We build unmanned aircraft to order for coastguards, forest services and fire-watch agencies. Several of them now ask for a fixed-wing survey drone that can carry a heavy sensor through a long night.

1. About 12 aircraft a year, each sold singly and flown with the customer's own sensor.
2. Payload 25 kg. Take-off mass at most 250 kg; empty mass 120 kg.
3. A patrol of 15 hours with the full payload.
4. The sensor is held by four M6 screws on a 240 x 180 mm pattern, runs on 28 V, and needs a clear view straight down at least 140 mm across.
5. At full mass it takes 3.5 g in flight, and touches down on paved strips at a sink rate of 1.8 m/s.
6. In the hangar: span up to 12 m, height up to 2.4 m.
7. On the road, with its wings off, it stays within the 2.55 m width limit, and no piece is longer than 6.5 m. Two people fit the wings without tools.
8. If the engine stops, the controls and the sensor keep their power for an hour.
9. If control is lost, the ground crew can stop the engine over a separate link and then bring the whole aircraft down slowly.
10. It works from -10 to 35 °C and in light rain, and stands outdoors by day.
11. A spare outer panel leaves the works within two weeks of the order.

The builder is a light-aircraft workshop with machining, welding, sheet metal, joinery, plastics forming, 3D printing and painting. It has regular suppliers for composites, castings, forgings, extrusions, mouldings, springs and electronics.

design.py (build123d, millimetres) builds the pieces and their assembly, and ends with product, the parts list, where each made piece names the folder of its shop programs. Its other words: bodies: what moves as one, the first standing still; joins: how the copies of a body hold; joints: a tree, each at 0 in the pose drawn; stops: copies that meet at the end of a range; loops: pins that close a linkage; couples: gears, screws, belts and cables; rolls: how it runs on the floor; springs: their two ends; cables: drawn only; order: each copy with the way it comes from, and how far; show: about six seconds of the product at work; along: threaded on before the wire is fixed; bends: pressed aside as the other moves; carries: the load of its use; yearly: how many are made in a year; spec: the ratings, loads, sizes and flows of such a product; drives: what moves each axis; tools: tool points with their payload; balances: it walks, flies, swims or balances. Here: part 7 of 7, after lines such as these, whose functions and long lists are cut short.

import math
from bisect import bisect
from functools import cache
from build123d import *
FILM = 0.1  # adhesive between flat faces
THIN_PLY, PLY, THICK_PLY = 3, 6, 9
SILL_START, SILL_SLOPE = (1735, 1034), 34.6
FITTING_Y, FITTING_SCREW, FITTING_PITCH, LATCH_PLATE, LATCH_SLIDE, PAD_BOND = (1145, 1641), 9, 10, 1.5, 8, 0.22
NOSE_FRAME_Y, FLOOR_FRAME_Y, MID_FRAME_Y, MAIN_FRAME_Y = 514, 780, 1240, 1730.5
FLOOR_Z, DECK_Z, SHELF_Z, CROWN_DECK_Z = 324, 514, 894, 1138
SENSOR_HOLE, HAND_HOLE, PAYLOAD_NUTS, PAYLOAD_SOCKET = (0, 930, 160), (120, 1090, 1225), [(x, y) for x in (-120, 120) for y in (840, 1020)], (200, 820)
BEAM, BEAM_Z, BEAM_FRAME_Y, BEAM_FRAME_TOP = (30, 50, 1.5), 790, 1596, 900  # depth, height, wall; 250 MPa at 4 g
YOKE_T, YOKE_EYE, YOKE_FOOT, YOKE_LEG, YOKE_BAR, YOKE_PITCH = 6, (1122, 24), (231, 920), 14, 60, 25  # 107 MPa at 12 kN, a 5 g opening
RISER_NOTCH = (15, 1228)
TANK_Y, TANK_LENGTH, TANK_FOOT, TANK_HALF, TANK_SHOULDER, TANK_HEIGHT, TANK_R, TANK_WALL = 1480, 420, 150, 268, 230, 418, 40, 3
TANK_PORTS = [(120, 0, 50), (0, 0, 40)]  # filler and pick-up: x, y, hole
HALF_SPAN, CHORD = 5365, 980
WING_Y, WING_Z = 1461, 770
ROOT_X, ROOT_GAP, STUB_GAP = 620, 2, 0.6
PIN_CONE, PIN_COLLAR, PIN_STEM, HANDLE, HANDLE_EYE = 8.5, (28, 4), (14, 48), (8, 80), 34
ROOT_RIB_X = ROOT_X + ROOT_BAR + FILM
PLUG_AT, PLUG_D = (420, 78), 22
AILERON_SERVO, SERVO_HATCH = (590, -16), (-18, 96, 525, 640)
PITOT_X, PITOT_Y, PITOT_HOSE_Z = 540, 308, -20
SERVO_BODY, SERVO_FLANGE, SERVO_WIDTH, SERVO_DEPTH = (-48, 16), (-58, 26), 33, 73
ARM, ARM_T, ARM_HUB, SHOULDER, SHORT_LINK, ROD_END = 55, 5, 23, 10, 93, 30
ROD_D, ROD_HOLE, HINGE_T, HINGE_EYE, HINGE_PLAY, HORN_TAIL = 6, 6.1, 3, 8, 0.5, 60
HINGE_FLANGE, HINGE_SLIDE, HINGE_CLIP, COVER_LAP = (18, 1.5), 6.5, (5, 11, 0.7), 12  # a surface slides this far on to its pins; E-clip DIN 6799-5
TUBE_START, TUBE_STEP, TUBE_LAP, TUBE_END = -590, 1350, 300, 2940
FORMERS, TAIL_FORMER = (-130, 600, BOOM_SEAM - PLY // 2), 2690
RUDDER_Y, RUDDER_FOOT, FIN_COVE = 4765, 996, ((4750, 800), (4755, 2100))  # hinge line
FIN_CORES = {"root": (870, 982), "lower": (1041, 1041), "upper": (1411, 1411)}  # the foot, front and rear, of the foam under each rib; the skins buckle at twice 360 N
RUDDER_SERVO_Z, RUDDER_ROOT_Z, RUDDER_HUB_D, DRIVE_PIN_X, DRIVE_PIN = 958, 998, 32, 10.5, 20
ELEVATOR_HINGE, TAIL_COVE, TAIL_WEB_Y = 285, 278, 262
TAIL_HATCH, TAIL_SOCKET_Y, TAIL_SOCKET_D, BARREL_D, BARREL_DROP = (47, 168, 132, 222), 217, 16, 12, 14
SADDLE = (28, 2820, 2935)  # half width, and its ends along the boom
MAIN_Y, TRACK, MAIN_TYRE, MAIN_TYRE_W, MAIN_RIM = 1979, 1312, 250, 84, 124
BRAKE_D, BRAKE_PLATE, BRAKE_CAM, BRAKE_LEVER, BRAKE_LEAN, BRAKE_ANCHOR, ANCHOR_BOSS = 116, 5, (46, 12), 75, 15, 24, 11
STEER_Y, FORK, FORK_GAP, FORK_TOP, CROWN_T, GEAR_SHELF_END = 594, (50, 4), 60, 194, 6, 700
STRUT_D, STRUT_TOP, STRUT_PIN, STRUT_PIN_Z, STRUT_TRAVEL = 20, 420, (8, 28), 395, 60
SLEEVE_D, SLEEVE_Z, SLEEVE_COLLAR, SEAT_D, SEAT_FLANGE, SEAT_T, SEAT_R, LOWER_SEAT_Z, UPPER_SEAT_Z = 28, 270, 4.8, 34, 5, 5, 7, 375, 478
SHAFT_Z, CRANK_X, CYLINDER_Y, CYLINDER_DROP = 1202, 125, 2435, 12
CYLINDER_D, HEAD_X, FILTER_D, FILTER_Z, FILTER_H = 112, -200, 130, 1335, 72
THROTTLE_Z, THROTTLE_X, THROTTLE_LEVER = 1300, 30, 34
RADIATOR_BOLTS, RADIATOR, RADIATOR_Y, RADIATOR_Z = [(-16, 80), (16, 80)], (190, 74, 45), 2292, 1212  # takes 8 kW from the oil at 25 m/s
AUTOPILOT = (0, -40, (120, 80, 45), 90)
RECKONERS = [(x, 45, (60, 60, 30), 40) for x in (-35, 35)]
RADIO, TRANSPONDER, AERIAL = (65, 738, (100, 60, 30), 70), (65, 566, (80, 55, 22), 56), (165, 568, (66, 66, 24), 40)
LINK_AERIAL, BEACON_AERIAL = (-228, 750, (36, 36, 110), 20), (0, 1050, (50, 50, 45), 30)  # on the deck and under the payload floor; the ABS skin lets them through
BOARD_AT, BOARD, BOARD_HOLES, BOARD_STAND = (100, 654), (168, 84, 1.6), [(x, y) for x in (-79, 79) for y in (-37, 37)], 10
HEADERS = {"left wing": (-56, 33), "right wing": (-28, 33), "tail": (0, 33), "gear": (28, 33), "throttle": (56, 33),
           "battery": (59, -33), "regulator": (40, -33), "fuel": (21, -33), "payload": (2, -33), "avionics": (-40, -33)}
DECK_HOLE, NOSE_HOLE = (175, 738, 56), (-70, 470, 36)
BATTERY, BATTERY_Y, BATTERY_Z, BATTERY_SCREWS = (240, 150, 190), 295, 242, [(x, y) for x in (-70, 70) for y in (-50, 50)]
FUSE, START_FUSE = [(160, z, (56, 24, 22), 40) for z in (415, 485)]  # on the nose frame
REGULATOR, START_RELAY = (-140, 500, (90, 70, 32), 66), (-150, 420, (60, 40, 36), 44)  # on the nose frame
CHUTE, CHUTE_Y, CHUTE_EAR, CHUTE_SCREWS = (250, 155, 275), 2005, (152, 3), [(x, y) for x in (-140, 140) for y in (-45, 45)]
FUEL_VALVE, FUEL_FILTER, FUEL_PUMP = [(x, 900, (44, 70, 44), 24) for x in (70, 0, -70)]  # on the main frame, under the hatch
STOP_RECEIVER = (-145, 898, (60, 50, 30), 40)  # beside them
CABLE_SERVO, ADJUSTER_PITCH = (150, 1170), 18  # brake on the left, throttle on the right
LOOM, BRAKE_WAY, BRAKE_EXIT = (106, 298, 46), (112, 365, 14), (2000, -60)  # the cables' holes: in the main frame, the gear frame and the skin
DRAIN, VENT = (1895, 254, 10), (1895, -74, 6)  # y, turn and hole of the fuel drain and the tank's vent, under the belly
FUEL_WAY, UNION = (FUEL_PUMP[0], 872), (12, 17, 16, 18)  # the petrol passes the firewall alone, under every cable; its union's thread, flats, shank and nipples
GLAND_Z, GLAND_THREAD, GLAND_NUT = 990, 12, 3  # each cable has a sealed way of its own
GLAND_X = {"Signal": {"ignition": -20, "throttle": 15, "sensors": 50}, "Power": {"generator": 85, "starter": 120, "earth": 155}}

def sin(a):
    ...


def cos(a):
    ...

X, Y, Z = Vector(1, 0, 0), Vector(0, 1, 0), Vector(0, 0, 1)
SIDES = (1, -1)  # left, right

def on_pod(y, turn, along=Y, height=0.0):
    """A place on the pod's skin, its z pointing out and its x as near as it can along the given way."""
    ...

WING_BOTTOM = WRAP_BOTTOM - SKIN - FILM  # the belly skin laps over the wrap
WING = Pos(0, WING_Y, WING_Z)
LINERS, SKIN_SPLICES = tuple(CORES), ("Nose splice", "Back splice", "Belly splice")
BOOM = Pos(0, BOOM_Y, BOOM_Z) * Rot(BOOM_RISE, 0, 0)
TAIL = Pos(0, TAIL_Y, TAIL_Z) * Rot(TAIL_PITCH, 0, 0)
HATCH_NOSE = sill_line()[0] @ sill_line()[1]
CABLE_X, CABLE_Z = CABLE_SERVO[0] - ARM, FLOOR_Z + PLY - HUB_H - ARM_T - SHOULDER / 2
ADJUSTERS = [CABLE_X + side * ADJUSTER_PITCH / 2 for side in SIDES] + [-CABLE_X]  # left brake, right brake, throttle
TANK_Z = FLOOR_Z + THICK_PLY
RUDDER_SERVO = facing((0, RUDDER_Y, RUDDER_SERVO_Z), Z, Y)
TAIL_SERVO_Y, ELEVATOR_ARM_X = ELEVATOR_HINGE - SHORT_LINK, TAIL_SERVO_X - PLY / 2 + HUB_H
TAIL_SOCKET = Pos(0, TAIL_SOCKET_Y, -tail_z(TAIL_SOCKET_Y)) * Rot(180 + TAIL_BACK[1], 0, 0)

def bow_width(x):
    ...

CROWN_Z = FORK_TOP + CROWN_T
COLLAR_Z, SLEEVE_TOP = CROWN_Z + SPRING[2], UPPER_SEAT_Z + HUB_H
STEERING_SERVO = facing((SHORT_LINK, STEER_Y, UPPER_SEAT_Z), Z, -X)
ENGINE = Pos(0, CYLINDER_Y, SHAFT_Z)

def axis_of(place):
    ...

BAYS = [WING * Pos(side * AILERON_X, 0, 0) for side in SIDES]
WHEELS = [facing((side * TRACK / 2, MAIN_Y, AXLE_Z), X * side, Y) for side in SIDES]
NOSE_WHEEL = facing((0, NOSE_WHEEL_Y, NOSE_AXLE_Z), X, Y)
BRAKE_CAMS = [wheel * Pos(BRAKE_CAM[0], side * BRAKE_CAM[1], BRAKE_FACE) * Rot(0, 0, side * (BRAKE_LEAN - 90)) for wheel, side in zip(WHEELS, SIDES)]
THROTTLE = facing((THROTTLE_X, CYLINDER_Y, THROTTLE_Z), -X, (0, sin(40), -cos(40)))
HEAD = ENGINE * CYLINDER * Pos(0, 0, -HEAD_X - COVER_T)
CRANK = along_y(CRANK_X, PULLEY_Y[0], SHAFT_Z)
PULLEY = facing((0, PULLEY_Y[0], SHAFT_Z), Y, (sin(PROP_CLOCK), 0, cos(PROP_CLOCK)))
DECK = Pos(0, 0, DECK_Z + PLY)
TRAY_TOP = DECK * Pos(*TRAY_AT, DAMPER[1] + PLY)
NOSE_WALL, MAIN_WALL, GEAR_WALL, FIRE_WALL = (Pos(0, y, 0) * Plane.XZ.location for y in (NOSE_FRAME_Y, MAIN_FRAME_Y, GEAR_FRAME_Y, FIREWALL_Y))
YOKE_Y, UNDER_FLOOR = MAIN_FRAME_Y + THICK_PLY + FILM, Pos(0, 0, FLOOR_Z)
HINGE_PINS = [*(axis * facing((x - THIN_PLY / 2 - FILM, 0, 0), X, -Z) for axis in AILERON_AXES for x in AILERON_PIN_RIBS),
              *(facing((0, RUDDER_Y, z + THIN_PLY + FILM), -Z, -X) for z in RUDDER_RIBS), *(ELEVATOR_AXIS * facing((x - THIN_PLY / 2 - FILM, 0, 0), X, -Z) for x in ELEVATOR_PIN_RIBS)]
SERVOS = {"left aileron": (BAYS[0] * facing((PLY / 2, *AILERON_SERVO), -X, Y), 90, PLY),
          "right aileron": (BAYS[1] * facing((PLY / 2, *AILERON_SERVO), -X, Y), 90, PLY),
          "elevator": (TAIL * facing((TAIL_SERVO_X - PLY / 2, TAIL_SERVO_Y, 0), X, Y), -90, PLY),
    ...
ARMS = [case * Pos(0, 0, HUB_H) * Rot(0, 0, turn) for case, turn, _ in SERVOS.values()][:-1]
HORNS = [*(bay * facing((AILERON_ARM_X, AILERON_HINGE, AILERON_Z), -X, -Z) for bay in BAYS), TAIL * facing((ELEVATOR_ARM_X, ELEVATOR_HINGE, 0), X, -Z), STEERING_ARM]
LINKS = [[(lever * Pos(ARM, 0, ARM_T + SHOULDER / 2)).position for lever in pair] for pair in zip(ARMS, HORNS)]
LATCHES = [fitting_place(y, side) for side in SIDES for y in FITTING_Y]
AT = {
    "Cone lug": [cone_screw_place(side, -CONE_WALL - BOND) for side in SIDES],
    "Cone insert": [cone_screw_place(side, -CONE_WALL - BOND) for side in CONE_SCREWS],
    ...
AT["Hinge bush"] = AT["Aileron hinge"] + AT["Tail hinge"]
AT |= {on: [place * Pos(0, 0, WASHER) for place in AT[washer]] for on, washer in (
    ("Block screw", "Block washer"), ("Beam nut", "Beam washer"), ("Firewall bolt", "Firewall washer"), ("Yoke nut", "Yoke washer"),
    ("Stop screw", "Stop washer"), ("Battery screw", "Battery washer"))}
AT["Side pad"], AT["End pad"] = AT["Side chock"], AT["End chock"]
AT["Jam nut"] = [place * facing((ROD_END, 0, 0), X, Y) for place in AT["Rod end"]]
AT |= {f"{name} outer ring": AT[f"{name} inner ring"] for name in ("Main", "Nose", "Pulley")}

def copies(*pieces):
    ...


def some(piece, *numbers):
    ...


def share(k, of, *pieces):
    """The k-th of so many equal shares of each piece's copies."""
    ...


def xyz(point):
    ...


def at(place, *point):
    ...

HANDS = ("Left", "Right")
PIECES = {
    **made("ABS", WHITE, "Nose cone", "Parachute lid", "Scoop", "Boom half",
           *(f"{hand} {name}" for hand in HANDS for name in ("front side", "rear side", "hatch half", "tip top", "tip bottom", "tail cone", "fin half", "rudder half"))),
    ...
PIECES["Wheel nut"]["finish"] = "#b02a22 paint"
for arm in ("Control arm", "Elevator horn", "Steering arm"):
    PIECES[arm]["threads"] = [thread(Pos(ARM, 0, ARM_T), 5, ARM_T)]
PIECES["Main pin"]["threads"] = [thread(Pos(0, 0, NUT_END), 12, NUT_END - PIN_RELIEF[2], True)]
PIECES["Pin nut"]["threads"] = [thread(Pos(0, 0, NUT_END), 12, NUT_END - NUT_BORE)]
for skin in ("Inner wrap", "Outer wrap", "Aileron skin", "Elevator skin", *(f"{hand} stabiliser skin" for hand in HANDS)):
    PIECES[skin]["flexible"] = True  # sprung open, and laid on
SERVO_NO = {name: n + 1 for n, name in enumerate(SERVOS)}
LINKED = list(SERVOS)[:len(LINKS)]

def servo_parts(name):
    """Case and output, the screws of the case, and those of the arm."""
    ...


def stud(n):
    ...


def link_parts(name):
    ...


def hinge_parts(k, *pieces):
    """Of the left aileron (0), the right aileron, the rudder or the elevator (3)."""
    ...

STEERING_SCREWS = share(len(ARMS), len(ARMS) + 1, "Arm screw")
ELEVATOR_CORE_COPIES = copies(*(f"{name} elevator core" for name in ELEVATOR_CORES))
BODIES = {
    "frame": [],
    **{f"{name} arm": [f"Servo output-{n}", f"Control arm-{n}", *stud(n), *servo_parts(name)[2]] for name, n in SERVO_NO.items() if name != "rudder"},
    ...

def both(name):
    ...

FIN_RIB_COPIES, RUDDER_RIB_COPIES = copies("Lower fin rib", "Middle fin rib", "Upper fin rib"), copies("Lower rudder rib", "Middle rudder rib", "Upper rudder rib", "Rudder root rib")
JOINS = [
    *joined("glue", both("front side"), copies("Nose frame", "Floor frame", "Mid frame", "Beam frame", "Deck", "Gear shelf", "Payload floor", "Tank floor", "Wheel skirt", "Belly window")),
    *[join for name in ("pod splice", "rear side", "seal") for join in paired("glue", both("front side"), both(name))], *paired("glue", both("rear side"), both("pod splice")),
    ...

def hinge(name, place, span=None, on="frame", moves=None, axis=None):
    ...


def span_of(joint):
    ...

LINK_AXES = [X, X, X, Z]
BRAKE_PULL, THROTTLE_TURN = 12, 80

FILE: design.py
JOINTS = [
    *[joint for name, arm, horn, pins, axis in zip(LINKED, ARMS, HORNS, LINKS, LINK_AXES) for joint in (
        hinge(name, horn, span_of(name), axis=axis), hinge(f"{name} arm", arm, span_of(name), axis=axis),
        hinge(f"{name} link", Pos(pins[0]), [-v for v in span_of(name)[::-1]], f"{name} arm", axis=axis))],
    *[hinge(name, RUDDER_SERVO, span_of("rudder")) for name in ("rudder", "rudder hub")],
    {"name": "strut", "type": "slide", "on": "steering", "moves": "strut", "at": [0, STEER_Y, STRUT_PIN_Z], "axis": [0, 0, 1], "range": [0, STRUT_TRAVEL]},
    hinge("nose wheel", NOSE_WHEEL, on="strut"),
    *[hinge(f"{hand.lower()} wheel", wheel, axis=X) for hand, wheel in zip(HANDS, WHEELS)],
    hinge("brake arm", ARMS[4], [0, BRAKE_PULL * BRAKE_LEVER / ARM], axis=Z),
    *[hinge(f"{hand.lower()} brake", cam, [0, BRAKE_PULL], axis=-X) for hand, cam in zip(HANDS, BRAKE_CAMS)],
    hinge("throttle arm", ARMS[5], [0, THROTTLE_TURN * THROTTLE_LEVER / ARM], axis=-Z),
    hinge("throttle", THROTTLE, [0, THROTTLE_TURN]),
    *[{"name": f"latch {n}", "type": "slide", "on": "frame", "moves": f"latch {n}", "at": xyz(latch.position), "axis": xyz(Plane(latch).x_dir), "range": [0, LATCH_SLIDE],
       "holds_by": [f"Hatch latch-{n}", f"Latch slider-{n}"]} for n, latch in enumerate(LATCHES, 1)],
    hinge("crankshaft", CRANK),
    hinge("propeller", PULLEY),
]


def put(names, way=None, travel=None):
    return [{"put": names, **({"from": xyz(way), "travel": travel} if way else {})}]


def each(names, way, travel):
    return [step for name in names for step in put([name], way, travel)]


def fit(names, travel=30, sign=1):
    """Each copy comes along its own axis."""
    ways = {}
    for name in names:
        piece, n = name.rsplit("-", 1)
        ways.setdefault(tuple(xyz(axis_of(AT[piece][int(n) - 1]) * sign)), []).append(name)
    return [step for way, alike in ways.items() for step in put(alike, way, travel)]


def led(name, *moves):
    """Its way out, as straight moves."""
    return [{"put": [name], "path": [xyz(move) for move in moves]}]


def group(name, *steps):
    """What is built by itself."""
    return [{"group": name, "steps": [step for some_steps in steps for step in some_steps]}]


def aside(name, way, travel, *steps):
    """A group, and how it is put on."""
    return group(name, *steps) + put([f"@{name}"], way, travel)


def halves(name, travel):
    return [step for copy, side in zip(both(name), SIDES) for step in put([copy], X * side, travel)]


def fit_servo(name):
    unit, screws, arm_screws = servo_parts(name)
    axis, n = axis_of(SERVOS[name][0]), SERVO_NO[name]
    if name == "rudder":
        arm = aside("rudder hub", axis, 10, put(copies("Rudder hub")), fit(copies("Drive pin"), 15)) + fit(arm_screws, 35)
    elif name in LINKED:
        arm = put([f"Control arm-{n}"], axis, 10) + fit(arm_screws, 12)
    else:
        arm = aside(f"{name} arm", axis, 10, put([f"Control arm-{n}"]), fit(stud(n), 20)) + fit(arm_screws, 12)
    return put(unit, -axis, 20) + fit(screws, 15) + arm


def fit_link(name):
    *screwed_on, rod = link_parts(name)
    n = SERVO_NO[name]
    a, b = LINKS[n - 1]
    way = (b - a).normalized()
    steps = [put([copy], way * side, 20) for copy, side in zip(screwed_on[::-1], SIDES * 2)]
    return aside(f"{name} link", axis_of(ARMS[n - 1]), 20, put([rod]), *steps) + fit(some("Shoulder screw", n, n + 6), 25) + fit(some("Shoulder nut", n, n + 6), 8)


def pinned_ribs(k, ribs, stops, way, travel):
    """Each of a surface's hinge ribs gets its pin and its stop, and is then laid in the skin."""
    return [step for rib, pin, stop in zip(ribs, hinge_parts(k, "Hinge pin"), stops) for step in aside(f"{rib} with pin", way, travel, put([rib]), fit([pin], 12, -1), put(stop, pin_way(pin), 10) if stop else [])]


def pin_way(pin):
    return axis_of(HINGE_PINS[int(pin.rsplit("-", 1)[1]) - 1])


def hang(k, name, aft, across, *steps):
    """A control surface is offered beside its hinges, slid on to them, and clipped."""
    slide = pin_way(hinge_parts(k, "Hinge pin")[0]) * -HINGE_SLIDE
    return [*group(name, *steps), *led(f"@{name}", slide, aft), *put(hinge_parts(k, "Hinge clip"), across, 50)]

def wing_steps(k, hand):
    def own(*pieces):
        return share(k, 2, *pieces)

    out, name, ribs = X * SIDES[k], hand.lower(), own("Aileron rib")
    liners = [aside(f"{core} with foil", Z, 30, put([core]), put([foil], -Z, 10)) for core, foil in zip(own(*(f"{name} core" for name in LINERS)), own(*(f"{name} foil" for name in LINERS)))]
    return aside(
        f"{name} wing", out, 900,
        put(own("Inner web")), put(own("Inner cap", "Web stiffener"), Y * SIDES[k], 30), put(own("Doubler"), Y * SIDES[k], 30), fit(copies(["Pin nut", "Pin bush"][k]), 15),
        put(own("Tongue block", "Stop block"), Y * SIDES[k], 30), each(own("Outer web", "Web splice"), -Y * SIDES[k], 30),
        put(own("Outer cap"), -Y * SIDES[k], 30), put(own("Root bar"), -Y, 420), fit(own("Root cleat"), 20),
        put(own("Nose rib", "Root nose rib", "Joint nose rib"), -Y, 40), put(own("Rear rib", "Short rib", "Root rear rib", "Joint rear rib", "Servo rib"), Y, 40), put(own("Drag plate"), -Y, 330), fit(own("Root pin", "Wing plug")),
        put(own("Rear spar"), Y, 20), put(own("Aileron hinge"), Y, 90), fit(hinge_parts(k, "Hinge bush"), 6), fit_servo(f"{name} aileron"), *liners,
        put(own("Nose splice"), -Y, 310), put(own("Back splice"), Z, 70), put(own("Belly splice"), -Z, 40),
        *(put([stringer], -Plane(AT["Stringer"][n]).y_dir, 15) for n, stringer in enumerate(own("Stringer"))),
        each(own("Inner wrap", "Outer wrap"), -Y, CHORD + 10), put(own("Inner belly"), -Z, 70), aside(f"{name} belly", -Z, 70, put(own("Outer belly")), fit(share(k, 3, "Anchor nut"), 10)),
        put(own("Servo cover"), -Z, 70), fit(share(k, 3, "Servo cover screw"), 10),
        hang(k, f"{name} aileron", Y * 130, Z, put(own("Aileron skin")), pinned_ribs(k, ribs, [[], own("Aileron stop"), []], Y, 270), put(ribs[3:], Y, 270), put([f"Control arm-{7 + k}"], -Z, 50),
             fit(own("Weight horn"), 10), fit(own("Balance weight"), 10, -1), fit(own("Weight screw"), 25)),
        fit_link(f"{name} aileron"),
        aside(f"{name} tip", out, 220, put(own("Tip rib")), put(own("Tip spar"), out, 220), put(copies(f"{hand} tip top"), Z, 130), put(own("Tip brace"), -Z, 130),
              put(copies(f"{hand} tip bottom"), -Z, 130), put(copies(f"{hand} tip cap"), out, 100)))


def stub_steps(k, hand):
    out, ribs = X * SIDES[k], share(k, 2, "Stub nose rib", "Stub rear rib")
    return [*put(ribs[::2], out, 290), *put(share(k, 2, "Spar stop", "Cap stop"), out, 10), *put(share(k, 2, "Root socket", "Slotted socket"), out, 15), *put(ribs[1:2], out, 20),
            *aside(f"{hand.lower()} rear stub rib", out, 30, put(ribs[3:]), fit(share(k, 2, "Wing socket"), 12, -1)),
            *put(copies(f"{hand} stub wrap"), out, 630), *put(copies(f"{hand} stub belly"), out, 630), *put(copies(f"{hand} root fillet"), out, 340)]


def bearing_steps(name, k, axis):
    first, second = ([f"{name} inner ring-{n}", f"{name} outer ring-{n}"] for n in (2 * k + 1, 2 * k + 2))
    return put(first, -axis, 15) + put([f"{name} distance tube-{k + 1}"], axis, 50) + put(second, axis, 15)


def wheel_steps(k, hand):
    out = X * SIDES[k]
    return [*put([f"{hand} brake-1", f"Brake lever-{k + 1}"], out, 30), *fit(share(k, 2, "Anchor screw"), 35), *put(share(k, 2, "Stub axle"), out, 85), *fit(share(k, 2, "Axle nut")),
            *aside(f"{hand.lower()} wheel", out, 110, put(share(k, 2, "Main rim", "Main tyre")), fit(share(k, 2, "Rim bolt")), bearing_steps("Main", k, out)),
            *fit(share(k, 2, "Wheel washer")), *fit(share(k, 2, "Wheel nut"))]


AFT, TAIL_AFT, TAIL_UP = Plane(BOOM).y_dir, Plane(TAIL).y_dir, axis_of(TAIL)
ORDER = [
    *put(copies("Gear frame")), *each(copies("Gear cheek", "Gear block", "Boom cheek", "Boom frame"), Y, 20), *fit(copies("Brake grommet", "Hose grommet"), 15),
    *fit(copies("Block washer")), *fit(copies("Block screw")), *put(some("Bow pad", 1, 2), -Z, 10), *put(copies("Parachute shelf"), Y, 20),
    *aside("lid deck", Y, 20, put(copies("Lid deck")), fit(some("Tee nut", 1, 2, 3, 4), 10), put(copies("Lid frame"), Z, 20)),
    *aside("firewall", Y, 60,
           put(copies("Firewall")), put(copies("Firewall facing"), Y, 10), put([*copies("Crush sleeve"), "Cross beam-2"], -Y, 20),
           fit(copies("Signal gland", "Power gland", "Fuel union"), 40), fit(copies("Union washer")), fit(copies("Signal gland nut", "Power gland nut", "Union nut")),
           fit(some("Beam bolt", 3, 4), 60), fit(some("Beam washer", 3, 4)), fit(some("Beam nut", 3, 4)),
           aside("engine", Y, 20,
                 put(copies("Engine", "Crankshaft", "Carburettor", "Throttle lever", "Air filter", "Generator", "Starter", "Exhaust")), put(copies("Head cover"), -X, 20), fit(copies("Cover screw")),
                 fit(copies("Rubber mount"), 15, -1),
                 aside("engine mount", -Y, 20, put(some("Mount plate", 1)), put(copies("Mount tube"), Y, 10), put(some("Mount plate", 2), Y, 10), put(copies("Radiator"), Z, 30), fit(copies("Radiator screw"))),
                 fit(copies("Mount screw"), 15), aside("pulley", Y, 50, put(copies("Pulley")), bearing_steps("Pulley", 0, Y)), put(copies("Shaft washer"), Y, 10), put(copies("Shaft screw"), Y, 30),
                 [{"put": copies("Belt"), "in_place": "wound"}], each(copies("Propeller spacer", "Propeller", "Crush plate"), Y, 30), fit(copies("Propeller bolt"), 100)),
           fit(copies("Firewall washer")), fit(copies("Firewall bolt")), fit(copies("Firewall nut"), 20), put(copies("Baffle"), Z, 110), fit(copies("Baffle screw"), 12)),
    *aside("main frame", -Y, 40,
           put(copies("Main frame")), put(copies("Fuel valve", "Fuel filter", "Fuel pump", "Stop receiver"), -Y, 20), fit(copies("Fuel screw"), 20),
           aside("yoke", Y, 20, put(copies("Riser yoke")), put(copies("Fairlead"), -Y, 15)), fit(copies("Yoke bolt")), fit(copies("Yoke washer")), fit(copies("Yoke nut")),
           put(copies("Spar guide", "Crown deck"), Y, 20)),
    *aside("boom", AFT, 500,
           put(copies("Tail tube")), put(copies("Fin socket"), AFT, 700), put(copies("Tail former"), AFT, 300), each(copies("Seam former") + copies("Lap ring")[::-1], -AFT, 900),
           put(copies("Boom tube"), -AFT, TUBE_LAP + 10), each(copies("Middle former", "Front former"), -AFT, 1250), put(copies("Fin spar"), Z, 180),
           aside("rudder servo", Z, 30, put(copies("Rudder servo mount")), fit(copies("Mount insert"), 15), fit_servo("rudder")),
           aside("tail saddle", axis_of(BOOM), 30, put(copies("Tail saddle")), put(copies("Barrel nut"), X, 60)),
           put(some("Boom half", 1), X, 90), put(some("Boom half", 2), -X, 90), halves("tail cone", 80), put(copies("Tail skid"), -axis_of(BOOM), 20), put(copies("Tail blister"), Z - X, 20),
           put(copies("Rudder servo cover"), X, 30), fit(copies("Rudder cover screw"), 15),
           each(FIN_RIB_COPIES[:2], Z, 420), put(copies("Fin web"), Y, 20), put(FIN_RIB_COPIES[2:], -Y, 20), put(some("Tail hinge", 1, 2, 3), Y, 60), fit(hinge_parts(2, "Hinge bush"), 6),
           *(halves(f"{bay} fin core", 50) for bay in FIN_CORES), halves("fin half", 50),
           hang(2, "rudder", Y * 60, X, put(copies("Right rudder half")), pinned_ribs(2, RUDDER_RIB_COPIES, [copies("Rudder stop"), [], []], X, 30), put(RUDDER_RIB_COPIES[3:], X, 30),
                put(copies("Left rudder half"), X, 40))),
    *aside("tank", -Y, 90, put(copies("Tank floor")), put(copies("Side chock", "End chock"), Z, 20), put(copies("Side pad", "End pad"), Z, 60),
           aside("tank with fittings", Z, 80, put(copies("Tank")), put(copies("Filler"), Z, 20), put(copies("Pick up"), Z, 420)), [{"put": copies("Tank strap"), "in_place": "tied"}],
           aside("front beam", Y, 180, put(copies("Beam frame")), put(some("Cross beam", 1), -Y, 20), fit(some("Beam bolt", 1, 2), 60), fit(some("Beam washer", 1, 2)), fit(some("Beam nut", 1, 2)))),
    *aside("mid frame", -Y, 25, put(copies("Mid frame")), put(some("Adjuster nut", 1, 3, 5), Y, 10), fit(copies("Cable adjuster"), 35), fit(some("Adjuster nut", 2, 4, 6), 20)),
    *aside("payload floor", -Y, 20, put(copies("Payload floor")), fit(some("Tee nut", 5, 6, 7, 8), 10), put(copies("Payload socket"), Z, 15), put(copies("Beacon aerial"), -Z, 10), fit(copies("Aerial screw")),
           fit_servo("brake"), fit_servo("throttle")),
    *put(copies("Floor frame"), -Y, 20),
    *aside("avionics", -Y, 20,
           put(copies("Deck")), put(copies("Damper", "Board pillar", "Radio", "Transponder", "Aerial", "Link aerial"), Z, 20), fit(copies("Deck screw", "Pillar screw")), put(copies("Power board"), Z, 40),
           fit(copies("Board screw")), aside("tray", Z, 20, put(copies("Tray")), put(copies("Autopilot", "Reckoner"), Z, 20), fit(copies("Autopilot screw"))), fit(copies("Tray screw"))),
    *aside("nose", -Y, 180,
           put(copies("Nose frame")), put(copies("Cone ring"), -Y, 20), put(copies("Cone lug", "Crown lug"), -Y, 20), fit(copies("Cone insert")),
           put(copies("Battery fuse", "Start fuse", "Regulator", "Start relay"), -Y, 20), fit(copies("Fuse screw", "Regulator screw")),
           aside("battery shelf", -Y, 20, put(copies("Battery shelf")), fit(some("Tee nut", 9, 10), 10), put(some("Shelf cheek", 1), X, 20), put(some("Shelf cheek", 2), -X, 20)),
           aside("nose gear", Y, 20,
                 put(copies("Steering bracket")), put(copies("Bracket gusset"), Y, 100), put(copies("Gear shelf"), -Z, 10), fit(copies("Stop washer")), fit(copies("Stop screw")), fit(copies("Stop nut"), 20),
                 aside("nose leg", -Z, 130, put(copies("Fork crown")), put(copies("Fork leg"), -Z, 20), put(copies("Nose strut"), Z, 10),
                       each(copies("Bump stop", "Nose spring", "Strut bush", "Guide ring", "Steering sleeve"), Z, 230), put(some("Steering bush", 1), Z, 130), put(copies("Strut pin"), X, 30),
                       aside("nose wheel", -Z, 110, put(copies("Nose rim", "Nose tyre")), bearing_steps("Nose", 0, X), put(copies("Nose axle"), X, 60), put(some("Axle spacer", 1), -X, 15),
                             put(some("Axle spacer", 2), X, 15)), fit(copies("Axle screw"))),
                 put(some("Steering bush", 2), Z, 15), put(copies("Steering arm"), Z, 10), fit(STEERING_SCREWS), fit_servo("steering"), fit_link("steering")),
           put(copies("Bracket backing"), -Y, 10), fit(copies("Bracket bolt"), 35), fit(some("Bracket nut", 3, 4), 15),
           *(led(nut, Y * 22, -X * 220) for nut in some("Bracket nut", 1, 2)), put(copies("Battery"), Z, 20), fit(copies("Battery washer")), fit(copies("Battery screw"))),
    *halves("pod splice", 320),
    *aside("left side", X, 630, put(copies("Left front side")), fit(copies("Switch"), 45), fit(copies("Switch nut"), 45), put(copies("Left seal"), -X, 340), fit(share(1, 4, "Latch pad"), 20, -1),
           put(copies("Belly window"), Z, 20)),
    *aside("right side", -X, 630, put(copies("Right front side")), put(copies("Right seal"), X, 340), fit(share(3, 4, "Latch pad"), 20, -1)), *halves("rear side", 630), *put(copies("Wheel skirt"), -Z, 140),
    *put(copies("Drain"), axis_of(on_pod(*DRAIN[:2])), 25),
    *aside("main gear", -Z, 40, put(copies("Gear bow")), *(wheel_steps(k, hand) for k, hand in enumerate(HANDS))), *put(copies("Bow spacer"), -Z, 40),
    *[step for k in range(2) for step in aside(f"strap {k + 1}", -Z, 30, put(share(k, 2, "Bow strap")), put(some("Bow pad", 3 + k), Z, 10))], *fit(copies("Bow bolt"), 65),
    *[step for k, hand in enumerate(HANDS) for step in stub_steps(k, hand)], *put(copies("Pitot"), -Z, 20),
    *[step for k, hand in enumerate(HANDS) for step in wing_steps(k, hand)],
    *[step for pin, handle in zip(copies("Main pin"), copies("Pin handle")) for step in group(f"{pin} with handle", put([pin]), put([handle], X, 60)) + led(f"@{pin} with handle", Y * -100, Z * 500)],
    *aside("tailplane", TAIL_UP, 60,
           put(copies("Stabiliser spar")), each([*some("Centre rib", 2), *some("Stabiliser rib", 4, 3, 2, 1)], -X, 1130),
           each([*some("Centre rib", 1), "Elevator servo rib-1", *some("Stabiliser rib", 5, 6, 7)], X, 1130),
           put(copies("Stabiliser web"), TAIL_AFT, 20), put(some("Tail hinge", 4, 5, 6), TAIL_AFT, 60), fit(hinge_parts(3, "Hinge bush"), 6), fit_servo("elevator"),
           each(both("stabiliser skin"), -TAIL_AFT, TAIL_COVE + 10), *(led(nut, TAIL_UP, X * way * 11, TAIL_UP * -30) for nut, way in zip(share(2, 3, "Anchor nut"), (1, 1, -1, -1))),
           put(copies("Tail servo cover"), -TAIL_UP, 50), fit(share(2, 3, "Servo cover screw"), 10), put(copies("Tail socket"), axis_of(TAIL * TAIL_SOCKET), 15),
           put(some("Stabiliser cap", 1), X, 20), put(some("Stabiliser cap", 2), -X, 20),
           hang(3, "elevator", TAIL_AFT * 30, TAIL_UP, put(copies("Elevator skin")), pinned_ribs(3, copies("Elevator rib"), [[stop] for stop in copies("Elevator stop")], TAIL_AFT, 180),
                put(copies("Elevator rib")[3:], TAIL_AFT, 180), put(copies("Elevator horn"), -TAIL_UP, 30), put(ELEVATOR_CORE_COPIES, TAIL_AFT, 180),
                put(some("Elevator cap", 1), X, 20), put(some("Elevator cap", 2), -X, 20)),
           fit_link("elevator")),
    *fit(copies("Tail washer"), 10), *fit(copies("Tail bolt"), 70),
    *put(copies("Parachute"), Z, 380), *fit(copies("Parachute screw")),
    *group("hatch", put(copies("Left hatch half")), put(copies("Front hoop", "Rear hoop"), -X, 330), put(copies("Right hatch half"), -X, 330), put(copies("Hatch tongue"), -Z, 20),
           fit(share(0, 4, "Latch pad") + share(2, 4, "Latch pad"), 20, -1)),
    {**led("@hatch", Vector(0, cos(SILL_SLOPE), sin(SILL_SLOPE)) * 32, Z * 500)[0], "turn": {"at": [0, *xyz(HATCH_NOSE)[:2]], "axis": [1, 0, 0], "angle": 5}},
    *[step for k, latch in enumerate(LATCHES) for step in put(share(k, len(LATCHES), "Hatch latch", "Latch keeper", "Latch slider"), axis_of(latch), 30)],
    *fit(copies("Fitting screw")), *put(copies("Parachute lid", "Riser cover"), Z, 310),
    *aside("scoop", Z, 310, put(copies("Scoop")), put(copies("Scoop lip"), -Y, 10)), *put(copies("Nose cone"), -Y, 310), *fit(copies("Cone screw")),
]


def cable(d, finish, *corners, ends=("frame", "frame"), lead=0.48):
    """Runs straight from corner to corner, and round each; lead is the share of the first and the last run that a bend may take."""
    corners = [Vector(corner) for corner in corners]
    runs = [b - a for a, b in zip(corners, corners[1:])]
    through = [[ends[0], xyz(corners[0]), xyz(runs[0].normalized())]]
    room = [run.length * (lead if k in (0, len(runs) - 1) else 0.48) for k, run in enumerate(runs)]
    for k, (corner, before, after) in enumerate(zip(corners[1:], runs, runs[1:])):
        back = min(5 * d, room[k], room[k + 1])
        through += [["frame", xyz(corner + run.normalized() * way * back), xyz(run.normalized())] for run, way in ((before, -1), (after, 1))]
    return {"d": d, "finish": finish, "through": [*through, [ends[1], xyz(corners[-1]), xyz(runs[-1].normalized())]]}


def header(name, height):
    """Over one of the power board's headers."""
    return at(DECK * Pos(*BOARD_AT), *HEADERS[name], BOARD_STAND + BOARD[2] + height)


def from_board(name, rise):
    return header(name, 12), header(name, rise)


def dive(u, v):
    """Down through the deck, and aft under the payload floor, beside the sensor's view."""
    x, y, _ = DECK_HOLE
    return (x + u, y + v, DECK_Z + 80), (x + u, y + v, 285), (125 + u, 800 + v, 264 + v), (105 + u, 1250, 264 + v)


def loom(side, u, v):
    """Through the main frame."""
    return (side * LOOM[0] + u, 1680, LOOM[1] + v), (side * LOOM[0] + u, 1790, LOOM[1] + v)


def through_firewall(line):
    """Behind the parachute, and through the line's own gland."""
    x = (GLAND_X["Signal"] | GLAND_X["Power"])[line]
    return (x, 2120, GLAND_Z), (x, 2240, GLAND_Z)


def to_engine_bay(line, x, z):
    """From the main frame, over the boom's tube, under the parachute and up to the firewall."""
    ahead_of, behind = through_firewall(line)
    return (x, 1850, z), (ahead_of[0], 2120, z + 20), ahead_of, behind


def wing_cables(side, bay, u):
    y, z = WING_Y + PLUG_AT[0], WING_Z + PLUG_AT[1]
    x, servo_y, servo_z = at(bay, 45, AILERON_SERVO[0] + SERVO_BODY[0], AILERON_SERVO[1])
    return [cable(6, BLACK, *from_board("left wing" if side > 0 else "right wing", 60), *dive(u, 12), *loom(side, side * 10, 6), (side * 190, y, 620), (side * 190, y, z), (side * (ROOT_X - ROOT_GAP - THIN_PLY - 22), y, z)),
            cable(6, BLACK, (side * (ROOT_RIB_X + 24), y, z), (x, y, z), (x, y + 80, servo_z), (x, servo_y, servo_z))]


def bowden(arm, x):
    """From a servo's arm through an adjuster."""
    return at(arm, ARM, 0, ARM_T + SHOULDER / 2) + Y * 3, (x, MID_FRAME_Y - 32, CABLE_Z), (x, MID_FRAME_Y + 60, CABLE_Z)


def brake_cable(side, cam, hand):
    out = on_pod(BRAKE_EXIT[0], 90 - side * (90 - BRAKE_EXIT[1]))
    along_bow = [(side * x, MAIN_Y + bow_width(x) / 2 + 5, z) for x, z in ((165, 280), (250, 250), (500, 205))]
    return cable(5, BLACK, *bowden(ARMS[4], ADJUSTERS[side < 0]), *loom(side, -side * 10, -6), *((side * BRAKE_WAY[0], y, BRAKE_WAY[1]) for y in (1870, 1950)),
                 at(out, 0, 0, -22), at(out, 0, 0, 22), *along_bow, (side * 525, MAIN_Y + 10, 120), (side * 555, MAIN_Y, 62), at(cam, BRAKE_LEVER, 0, -3.5) - Y * 6,
                 ends=("brake arm", f"{hand} brake"))


def unit_top(unit, frame, u=0, v=0):
    x, y, size, _ = unit
    return at(frame, x + u, y + v, size[2])


def jumper(d, a, b, rise, finish="black rubber"):
    """An arch from the top of one unit to the top of another."""
    top = max(a.Z, b.Z) + rise
    return cable(d, finish, a, (a.X, a.Y, top), (b.X, b.Y, top), b)


def stud_of(unit, side):
    """A terminal on top of a unit on the nose frame."""
    x, z, (_, height, depth), _ = unit
    return at(NOSE_WALL, x + side * 15, z + height / 2, depth / 2)


def fuel_port(unit, way, reach=0):
    return at(MAIN_WALL, unit[0], unit[1] + way * (unit[2][1] / 2 + reach), unit[2][2] / 2)


BLACK, RED, HOSE = "black rubber", "red rubber", "#30343a rubber"
WIDE_BEND = 0.95  # a hose or heavy lead bends from its fitting on, so that it doesn't kink
MASTER, STOP = AT["Switch"]
TANK_TOP = Pos(0, TANK_Y, TANK_Z + TANK_HEIGHT)
OVER_BEAM = BEAM_Z + 60
NIPPLES = [at(AT["Fuel union"][0], 0, 0, z) for z in (-UNION[2] - UNION[3], 4 + UNION[3])]

PLUS, MINUS = (Vector(x, BATTERY_Y + 50, BATTERY_Z + BATTERY[2]) for x in (80, -50))
OVER_DECK = DECK_Z + 115


def ahead(point, y):
    return point.X, y, point.Z


def receiver(u, v):
    """From one of the stop receiver's terminals, forward."""
    port = unit_top(STOP_RECEIVER, MAIN_WALL, u, v)
    return port, ahead(port, port.Y - 35)


def behind_tank(x, u, v):
    """From the loom's hole in the main frame, up behind the tank to its crossbar."""
    return *loom(-1, u, v), (x, 1775, 470), (x, 1708, 500), (x, 1708, 800), (x, 1665, 830)


# One rail, 28 V: the generator gives 18 A through the regulator, and the battery 30 A through its 40 A fuse and the master switch.
# The power board fuses it: 5 A to each wing (aileron servo), 10 A to the tail (elevator and rudder servos), 10 A to the gear (steering and brake servos),
# 5 A to the throttle servo, 5 A to the avionics, 3 A to the fuel system, 7.5 A to the payload. Each servo draws 2.2 A at its peak, has its driver and
# encoder inside, and takes power and the autopilot's RS-485 in one cable. The starter has its own 80 A fuse, and a relay that the autopilot closes.
# The fuel pump and valve run only while the stop receiver's relays hold; released, they earth the ignition too. They are released by the hand stop switch,
# by the autopilot, or from the ground over the receiver's own link. The receiver fires the parachute, and only once it has stopped the engine.
# With the engine stopped, the master switch cuts every drive. The battery's and the starter's leads are single cores.
# The autopilot feeds aerial, dead-reckoning units, radio and transponder, triggers the payload, and reads pitot, fuel level, engine speed and temperatures.
CABLES = [
    cable(6, RED, PLUS, PLUS + Z * 45, (120, 440, 445), ahead(stud_of(FUSE, -1) + Z * 25, 480), stud_of(FUSE, -1) + Z * 22, stud_of(FUSE, -1)),
    cable(6, RED, stud_of(FUSE, 1), stud_of(FUSE, 1) + Z * 22, ahead(stud_of(FUSE, 1) + Z * 25, 465), (150, 465, 565), (140, 560, 575), at(MASTER, 0, 4, -85), at(MASTER, 0, 4, -40)),
    cable(6, RED, at(MASTER, 0, -4, -40), at(MASTER, 0, -4, -75), header("battery", 50) + X * 2.5, header("battery", 12) + X * 2.5),
    cable(6, BLACK, MINUS, MINUS + Z * 60, (-20, 490, 590), (100, 560, OVER_DECK), header("battery", 88) - X * 3.5, header("battery", 12) - X * 3.5),
    cable(8, BLACK, *from_board("regulator", 65), (60, 560, 595), (-100, 500, 595), stud_of(REGULATOR, 1) + Z * 45, stud_of(REGULATOR, 1)),
    cable(9, BLACK, at(ENGINE, CRANK_X - 12, -80, -30), (113, 2290, 1150), *to_engine_bay("generator", 75, 535)[::-1], *loom(1, 8, -8)[::-1], *dive(12, -10)[:1:-1], (-60, 720, 275), (-60, 720, 465),
          (NOSE_HOLE[0] - 5, 560, NOSE_HOLE[1] + 7), (NOSE_HOLE[0] - 5, 440, NOSE_HOLE[1] + 7), ahead(unit_top(REGULATOR, NOSE_WALL), 440), unit_top(REGULATOR, NOSE_WALL)),
    # the starter
    cable(7, RED, PLUS + X * 15, PLUS + Vector(15, 0, 75), ahead(stud_of(START_FUSE, -1) + Z * 35, 480), stud_of(START_FUSE, -1)),
    cable(7, RED, unit_top(START_FUSE, NOSE_WALL), ahead(unit_top(START_FUSE, NOSE_WALL), 410), (-130, 410, 460), ahead(unit_top(START_RELAY, NOSE_WALL, 18), 430), unit_top(START_RELAY, NOSE_WALL, 18)),
    cable(9, RED, unit_top(START_RELAY, NOSE_WALL, -18), ahead(unit_top(START_RELAY, NOSE_WALL, -18), 445), (NOSE_HOLE[0], 455, NOSE_HOLE[1] - 9), (NOSE_HOLE[0], 730, NOSE_HOLE[1] - 9), (-110, 730, 270),
          (-110, 1250, 265), *loom(-1, -10, 8), (-116, 1810, 340), *to_engine_bay("starter", -55, 560), (90, 2310, 1010), (95, 2358, 1045), (190, 2358, 1110), (CRANK_X + 103, 2360, SHAFT_Z), at(ENGINE, CRANK_X + 103, -35, 0)),
    # the engine stands on rubber, so an earth lead of 16 mm2 runs beside the plus lead, from the battery to the starter's body
    cable(9, BLACK, MINUS - X * 15, MINUS + Vector(-15, 0, 75), *((NOSE_HOLE[0] - 11, y, NOSE_HOLE[1] - 3) for y in (440, 745)), (-98, 745, 270), (-98, 1250, 265), *loom(-1, 0, -2), (-40, 1830, 560),
          (135, 2120, 580), *through_firewall("earth"), (115, 2310, 1000), (122, 2356, 1035), (205, 2356, 1100), (CRANK_X + 119, 2360, SHAFT_Z), at(ENGINE, CRANK_X + 119, -35, 0), lead=WIDE_BEND),
    cable(4, BLACK, unit_top(AUTOPILOT, TRAY_TOP, -20, -28), (-115, 587, 620), (-70, 450, 580), (-190, 440, 450), unit_top(START_RELAY, NOSE_WALL, 0, 12) - Y * 20, unit_top(START_RELAY, NOSE_WALL, 0, 12)),
    *wing_cables(1, BAYS[0], 10), *wing_cables(-1, BAYS[1], -10),
    cable(6, BLACK, *from_board("tail", 50), *dive(0, 0), (32, 1600, 285), at(BOOM, 32, TUBE_START, 10), at(BOOM, 32, TUBE_END + 35, 10), at(BOOM, 35, TUBE_END + 35, 54), at(BOOM, 36, SADDLE[1] - 30, 56),
          at(BOOM, 0, TAIL_FORMER + 35, 78), at(RUDDER_SERVO, 60, 4, -50), at(RUDDER_SERVO, SERVO_BODY[1], 4, -50)),
    cable(6, BLACK, *from_board("tail", 60), *dive(0, 20), (32, 1600, 270), at(BOOM, 32, TUBE_START, -10), at(BOOM, 32, TUBE_END - 60, -10), at(BOOM, 0, TUBE_END + 55, -10), at(TAIL * TAIL_SOCKET, 0, 0, 12)),
    cable(4, BLACK, at(TAIL * TAIL_SOCKET, 0, 0, -10), at(TAIL, 8, TAIL_SOCKET_Y - 3, 8), at(TAIL, 30, TAIL_SERVO_Y, 0), at(SERVOS["elevator"][0], 0, 0, -SERVO_DEPTH)),
    cable(5, BLACK, *from_board("gear", 45), (DECK_HOLE[0] - 16, DECK_HOLE[1], DECK_Z + 63), (DECK_HOLE[0] - 16, DECK_HOLE[1], UPPER_SEAT_Z - 41), (125, 680, UPPER_SEAT_Z - 41), at(STEERING_SERVO, -32, -SERVO_WIDTH / 2, -41)),
    *[cable(5, BLACK, *from_board(name, 55), (side * 150, 790, DECK_Z + 72), (side * 215, 900, 420), (side * 200, 1040, 380), (side * CABLE_SERVO[0], CABLE_SERVO[1] - 90, 380),
            (side * CABLE_SERVO[0], CABLE_SERVO[1] + SERVO_BODY[0], 380)) for side, name in zip(SIDES, ("gear", "throttle"))],
    *[cable(4, BLACK, *start, *dive(u, 16)[:2], (145 + u / 2, 770, 268), (150 + u / 2, 805, 262), (PAYLOAD_SOCKET[0] + u / 5, PAYLOAD_SOCKET[1], 280), (PAYLOAD_SOCKET[0] + u / 5, PAYLOAD_SOCKET[1], FLOOR_Z + PLY + FILM - 10))
      for u, start in ((-12, from_board("payload", 80)), (12, (unit_top(AUTOPILOT, TRAY_TOP, 35, 8), unit_top(AUTOPILOT, TRAY_TOP, 35, 8) + Z * 55)))],
    jumper(6, header("avionics", 12), unit_top(AUTOPILOT, TRAY_TOP, 45), 45),
    *[jumper(4, unit_top(AUTOPILOT, TRAY_TOP, u, v), unit_top(unit, frame), rise) for u, v, unit, frame, rise in (
        (-35, 25, RECKONERS[0], TRAY_TOP, 26), (35, 25, RECKONERS[1], TRAY_TOP, 26), (20, 15, RADIO, DECK, 60), (45, -28, TRANSPONDER, DECK, 26), (20, -28, AERIAL, DECK, 40))],
    # coaxial leads, to the link's aerial and the transponder's
    cable(4, BLACK, unit_top(RADIO, DECK, -30, 12), unit_top(RADIO, DECK, -30, 12) + Z * 45, (-150, 750, DECK_Z + 81), unit_top(LINK_AERIAL, DECK, LINK_AERIAL[2][0] / 2) - Z * 35),
    cable(4, BLACK, unit_top(TRANSPONDER, DECK, 25), unit_top(TRANSPONDER, DECK, 25) + Z * 75, *dive(-20, 8)[:3], (100, 1050, 295), (BEACON_AERIAL[2][0] / 2, BEACON_AERIAL[1], 300)),
    # the stop receiver: power through the stop switch, the autopilot's command, valve, pump, ignition and parachute
    cable(5, BLACK, *from_board("fuel", 70), at(STOP, 0, 4, -85), at(STOP, 0, 4, -40)),
    cable(5, BLACK, at(STOP, 0, -4, -40), at(STOP, 0, -4, -70), *dive(-18, -8)[1:], *behind_tank(-165, 0, 14), *receiver(-20, -12)[::-1]),
    cable(4, BLACK, unit_top(AUTOPILOT, TRAY_TOP, -50, 25), (-145, 640, OVER_DECK + 20), (160, 722, OVER_DECK + 20), *dive(-15, -16)[1:], *behind_tank(-145, 0, -14), *receiver(0, -12)[::-1]),
    *[cable(4, BLACK, *receiver(20, v), ahead(unit_top(unit, MAIN_WALL, 0, v), 1655), unit_top(unit, MAIN_WALL, 0, v)) for v, unit in ((18, FUEL_VALVE), (6, FUEL_PUMP))],
    cable(5, BLACK, *receiver(0, 15), (-125, 1665, 975), (-145, 1850, GLAND_Z), (-145, 2120, GLAND_Z), *through_firewall("ignition"), (60, 2335, 985), (CRANK_X + 25, 2370, 1110),
          at(ENGINE, CRANK_X + 25, -50, -52)),
    cable(4, BLACK, *receiver(-20, 15), (-140, 1665, 990), (-100, 1850, 990), (-100, CHUTE_Y - CHUTE[1] / 2, 990)),
    cable(5, BLACK, unit_top(AUTOPILOT, TRAY_TOP, 0, 25), (-95, 640, OVER_DECK + 35), (170, 718, OVER_DECK + 35), *dive(-5, -20)[1:], *loom(1, 0, -14), *to_engine_bay("sensors", 60, 520), (75, 2330, 1025),
          (CRANK_X + 5, 2370, 1105), at(ENGINE, CRANK_X + 5, -50, -57)),
    cable(4, BLACK, unit_top(AUTOPILOT, TRAY_TOP, -15, 25), (-110, 640, OVER_DECK), (-190, 800, 600), (-255, 1230, 640), (-230, 1260, 790), at(TANK_TOP, -70, 0, 12), at(TANK_TOP, -13, 0, 12)),
    # pitot and static, in one twin hose
    cable(4, HOSE, at(WING, PITOT_X, PITOT_Y, WING_BOTTOM - FILM), *(at(WING, x, PITOT_Y, PITOT_HOSE_Z) for x in (PITOT_X, 290)), (255, 1747, 750), (120, 1765, 420), (LOOM[0] - 10, 1765, LOOM[1] + 8),
          (LOOM[0] - 10, 1680, LOOM[1] + 8), *dive(8, -20)[:0:-1], (183, 718, OVER_DECK + 45), (-75, 630, OVER_DECK + 45), unit_top(AUTOPILOT, TRAY_TOP, 20, 0)),
    # fuel, in hose of 6 bore: pick-up, valve, filter, pump, two grommets, the firewall's union, and in a fire sleeve to the carburettor; it keeps 13 from every electric cable
    cable(10, HOSE, at(TANK_TOP, 7, 0, 18), (7, TANK_Y + 10, OVER_BEAM), (70, 1630, OVER_BEAM), (70, 1650, 795), fuel_port(FUEL_VALVE, -1, 70), fuel_port(FUEL_VALVE, -1)),
    cable(10, HOSE, fuel_port(FUEL_VALVE, 1), fuel_port(FUEL_VALVE, 1, 70), fuel_port(FUEL_FILTER, 1, 70), fuel_port(FUEL_FILTER, 1)),
    cable(10, HOSE, fuel_port(FUEL_FILTER, -1), fuel_port(FUEL_FILTER, -1, 70), fuel_port(FUEL_PUMP, -1, 70), fuel_port(FUEL_PUMP, -1)),
    cable(10, HOSE, fuel_port(FUEL_PUMP, 1), fuel_port(FUEL_PUMP, 1, 70), ahead(fuel_port(FUEL_PUMP, 1, 70), 1855), ahead(NIPPLES[0], 1855), NIPPLES[0]),
    cable(14, HOSE, NIPPLES[1], ahead(NIPPLES[1], 2290), (-114, 2290, 1100), (-114, 2362, 1190), (-114, 2355, THROTTLE_Z + 5), (-10, 2350, THROTTLE_Z + 5), (0, CYLINDER_Y - 48, THROTTLE_Z), lead=WIDE_BEND),
    cable(7, HOSE, unit_top(FUEL_FILTER, MAIN_WALL, 0, -22), (0, 1645, 878), (-110, 1645, 820), (-110, 1710, 785), (-110, 1710, 520), (-115, 1840, 475), (-145, 1865, 345),
          at(on_pod(*DRAIN[:2]), 0, 0, -44), at(on_pod(*DRAIN[:2]), 0, 0, -22), lead=WIDE_BEND),
    # the tank's vent, which ends outside
    cable(VENT[2], HOSE, at(TANK_TOP, TANK_PORTS[0][0] + TANK_PORTS[0][2] / 2, 0, 10), at(TANK_TOP, 195, 0, 10), (195, TANK_Y + 20, OVER_BEAM), (130, 1680, OVER_BEAM), (130, 1712, 780), (130, 1712, 520),
          (135, 1800, 480), (100, 1860, 320), at(on_pod(*VENT[:2]), 0, 0, -30), at(on_pod(*VENT[:2]), 0, 0, 2)),
    # The parachute's leader is wire rope, 22 kN: it reaches 1.4 m past the propeller, whose blades may freewheel on the clutch, and keeps the fabric riser out of them.
    # It runs forward under its cover, through the gear frame's open notch, and its thimble takes a sewn loop through the yoke's eye.
    cable(6, "steel", (0, CHUTE_Y - 40, SHELF_Z + PLY + CHUTE[2]), (0, CHUTE_Y - 55, RISER_NOTCH[1] + 10), (0, YOKE_Y + 55, RISER_NOTCH[1] + 10), (0, YOKE_Y + 3, YOKE_EYE[0] + 56)),
    cable(8, "black fabric", *[(0, YOKE_Y + 3 + y, YOKE_EYE[0] + z) for y, z in ((0, 56), (-16, 28), (-16, 0), (16, 0), (16, 28), (0, 56))]),
    # the lanyard that locks the main pins: it is clipped to both handles by hand, in sight under the hatch
    cable(2, "steel", *[at(AT["Pin handle"][k], HANDLE_EYE, 0, z) for k, z in ((0, 0), (0, 16), (1, 16), (1, 0))]),
    # oil, between the radiator and the engine
    *[cable(9, HOSE, (-85, RADIATOR_Y + RADIATOR[2], z), (-85, 2355, z), (x, y, z_end), lead=WIDE_BEND) for z, x, y, z_end in ((1232, -39, 2381, 1216), (1256, -39, 2392, 1232))],
    # the plug's lead
    cable(7, BLACK, at(HEAD, CYLINDER_D / 2, -20, -12), (-200, 2520, 1215), (-200, 2585, 1160), (-200, 2450, 1124), (-60, 2400, 1120), at(ENGINE, 10, -65, -50)),
    # Bowden cables; the sheaths end on stops that come with the brakes and the carburettor, whose springs pull the wires back
    cable(5, BLACK, *bowden(ARMS[5], ADJUSTERS[2]), *loom(-1, -10, -6), *to_engine_bay("throttle", -50, 510), (112, 2290, 1075), (120, 2346, 1120), (122, 2346, 1274),
          (THROTTLE_X + 3.5, 2362, 1274), at(THROTTLE, THROTTLE_LEVER, 0, -3.5) - Y * 6, ends=("throttle arm", "throttle")),
    *[brake_cable(side, cam, hand.lower()) for side, cam, hand in zip(SIDES, BRAKE_CAMS, HANDS)],
]

product = {
    "name": "Fixed-wing survey drone",
    "yearly": 12,
    "pieces": PIECES,
    "bodies": BODIES,
    "joins": JOINS,
    "joints": JOINTS,
    "loops": [*[{"between": [f"{name} link", name], "at": xyz(pins[1]), "axis": xyz(axis)} for name, pins, axis in zip(LINKED, LINKS, LINK_AXES)],
              {"between": ["rudder", "rudder hub"], "type": "slot", "at": [DRIVE_PIN_X, RUDDER_Y, RUDDER_ROOT_Z + HINGE_T / 2], "axis": [0, 0, 1], "along": [1, 0, 0]}],

    "stops": [*[{"joint": "strut", "at": at, "between": ["Strut pin-1", "Steering sleeve-1"]} for at in (0, STRUT_TRAVEL)],
              *[{"joint": joint, "at": at, "between": pair} for joint, pair in (
                  ("left aileron", ["Aileron stop-1", "Aileron hinge-2"]), ("right aileron", ["Aileron stop-2", "Aileron hinge-5"]), ("elevator", ["Elevator stop-2", "Tail hinge-5"]),
                  ("rudder", ["Rudder stop-1", "Tail hinge-1"])) for at in span_of(joint)],
              *[{"joint": "steering", "at": at, "between": ["Steering arm-1", screw]} for at, screw in zip(span_of("steering"), copies("Stop screw"))]],
    "bends": [["Bump stop-1", "Steering sleeve-1"], ["Bump stop-1", "Strut bush-1"]],
    "springs": [{"copy": "Nose spring-1", "from": ["strut", [0, STEER_Y, CROWN_Z]], "to": ["steering", [0, STEER_Y, COLLAR_Z]]}],
    "couples": [{"follows": "crankshaft", "drive": "propeller", "between": ["Pulley-1", "Crankshaft-1"], "belt": "Belt-1"},
                {"follows": "throttle", "drive": "throttle arm", "ratio": ARM / THROTTLE_LEVER, "cable": True},
                *[{"follows": f"{hand.lower()} brake", "drive": "brake arm", "ratio": ARM / BRAKE_LEVER, "cable": True} for hand in HANDS]],
    "drives": [*[{"joint": name if name in LINKED or name == "rudder" else f"{name} arm", "by": servo_parts(name)[0], "rated": 10, "peak": 20, "speed": 100} for name in SERVOS],
               {"joint": "propeller", "by": ["Engine-1", "Crankshaft-1"], "rated": 52, "peak": 60, "speed": 3900 * 6}],
    "tools": [{"on": "Payload floor-1", "at": [0, PAYLOAD_NUTS[1][1], FLOOR_Z + PLY], "payload_kg": 25}],
    "carries": [{"on": ["Payload floor-1"], "newtons": 250}],
    # It flies. It is trimmed for 25 kg on the payload floor; with less, and when it stands empty, trim weights go on the battery's shelf. Tipped back, it rests on its skid.
    "balances": True,
    "rolls": {"along": [0, -1, 0], "wheels": [["nose wheel", "Nose tyre-1"], ["left wheel", "Main tyre-1"], ["right wheel", "Main tyre-2"]]},
    "cables": CABLES,
    "order": ORDER,
    "show": [{"move": {"left aileron": 25, "right aileron": -15, "elevator": 25, "rudder": 25, "steering": -25}, "seconds": 1},
             {"move": {"left aileron": -15, "right aileron": 25, "elevator": -20, "rudder": -25, "steering": 25}, "seconds": 1},
             {"move": {"left aileron": 0, "right aileron": 0, "elevator": 0, "rudder": 0, "steering": 0, "brake arm": 16, "propeller": 720}, "seconds": 1},
             {"move": {"brake arm": 0, "throttle arm": 49, "propeller": 2160, "roll": 400}, "seconds": 1},
             {"move": {"propeller": 5760, "roll": 2500, "elevator": 15}, "seconds": 2, "steady": True}],
    "spec": {"size": [2 * HALF_SPAN, 5450, 2080], "grams": 120000, "volts": 28},
}
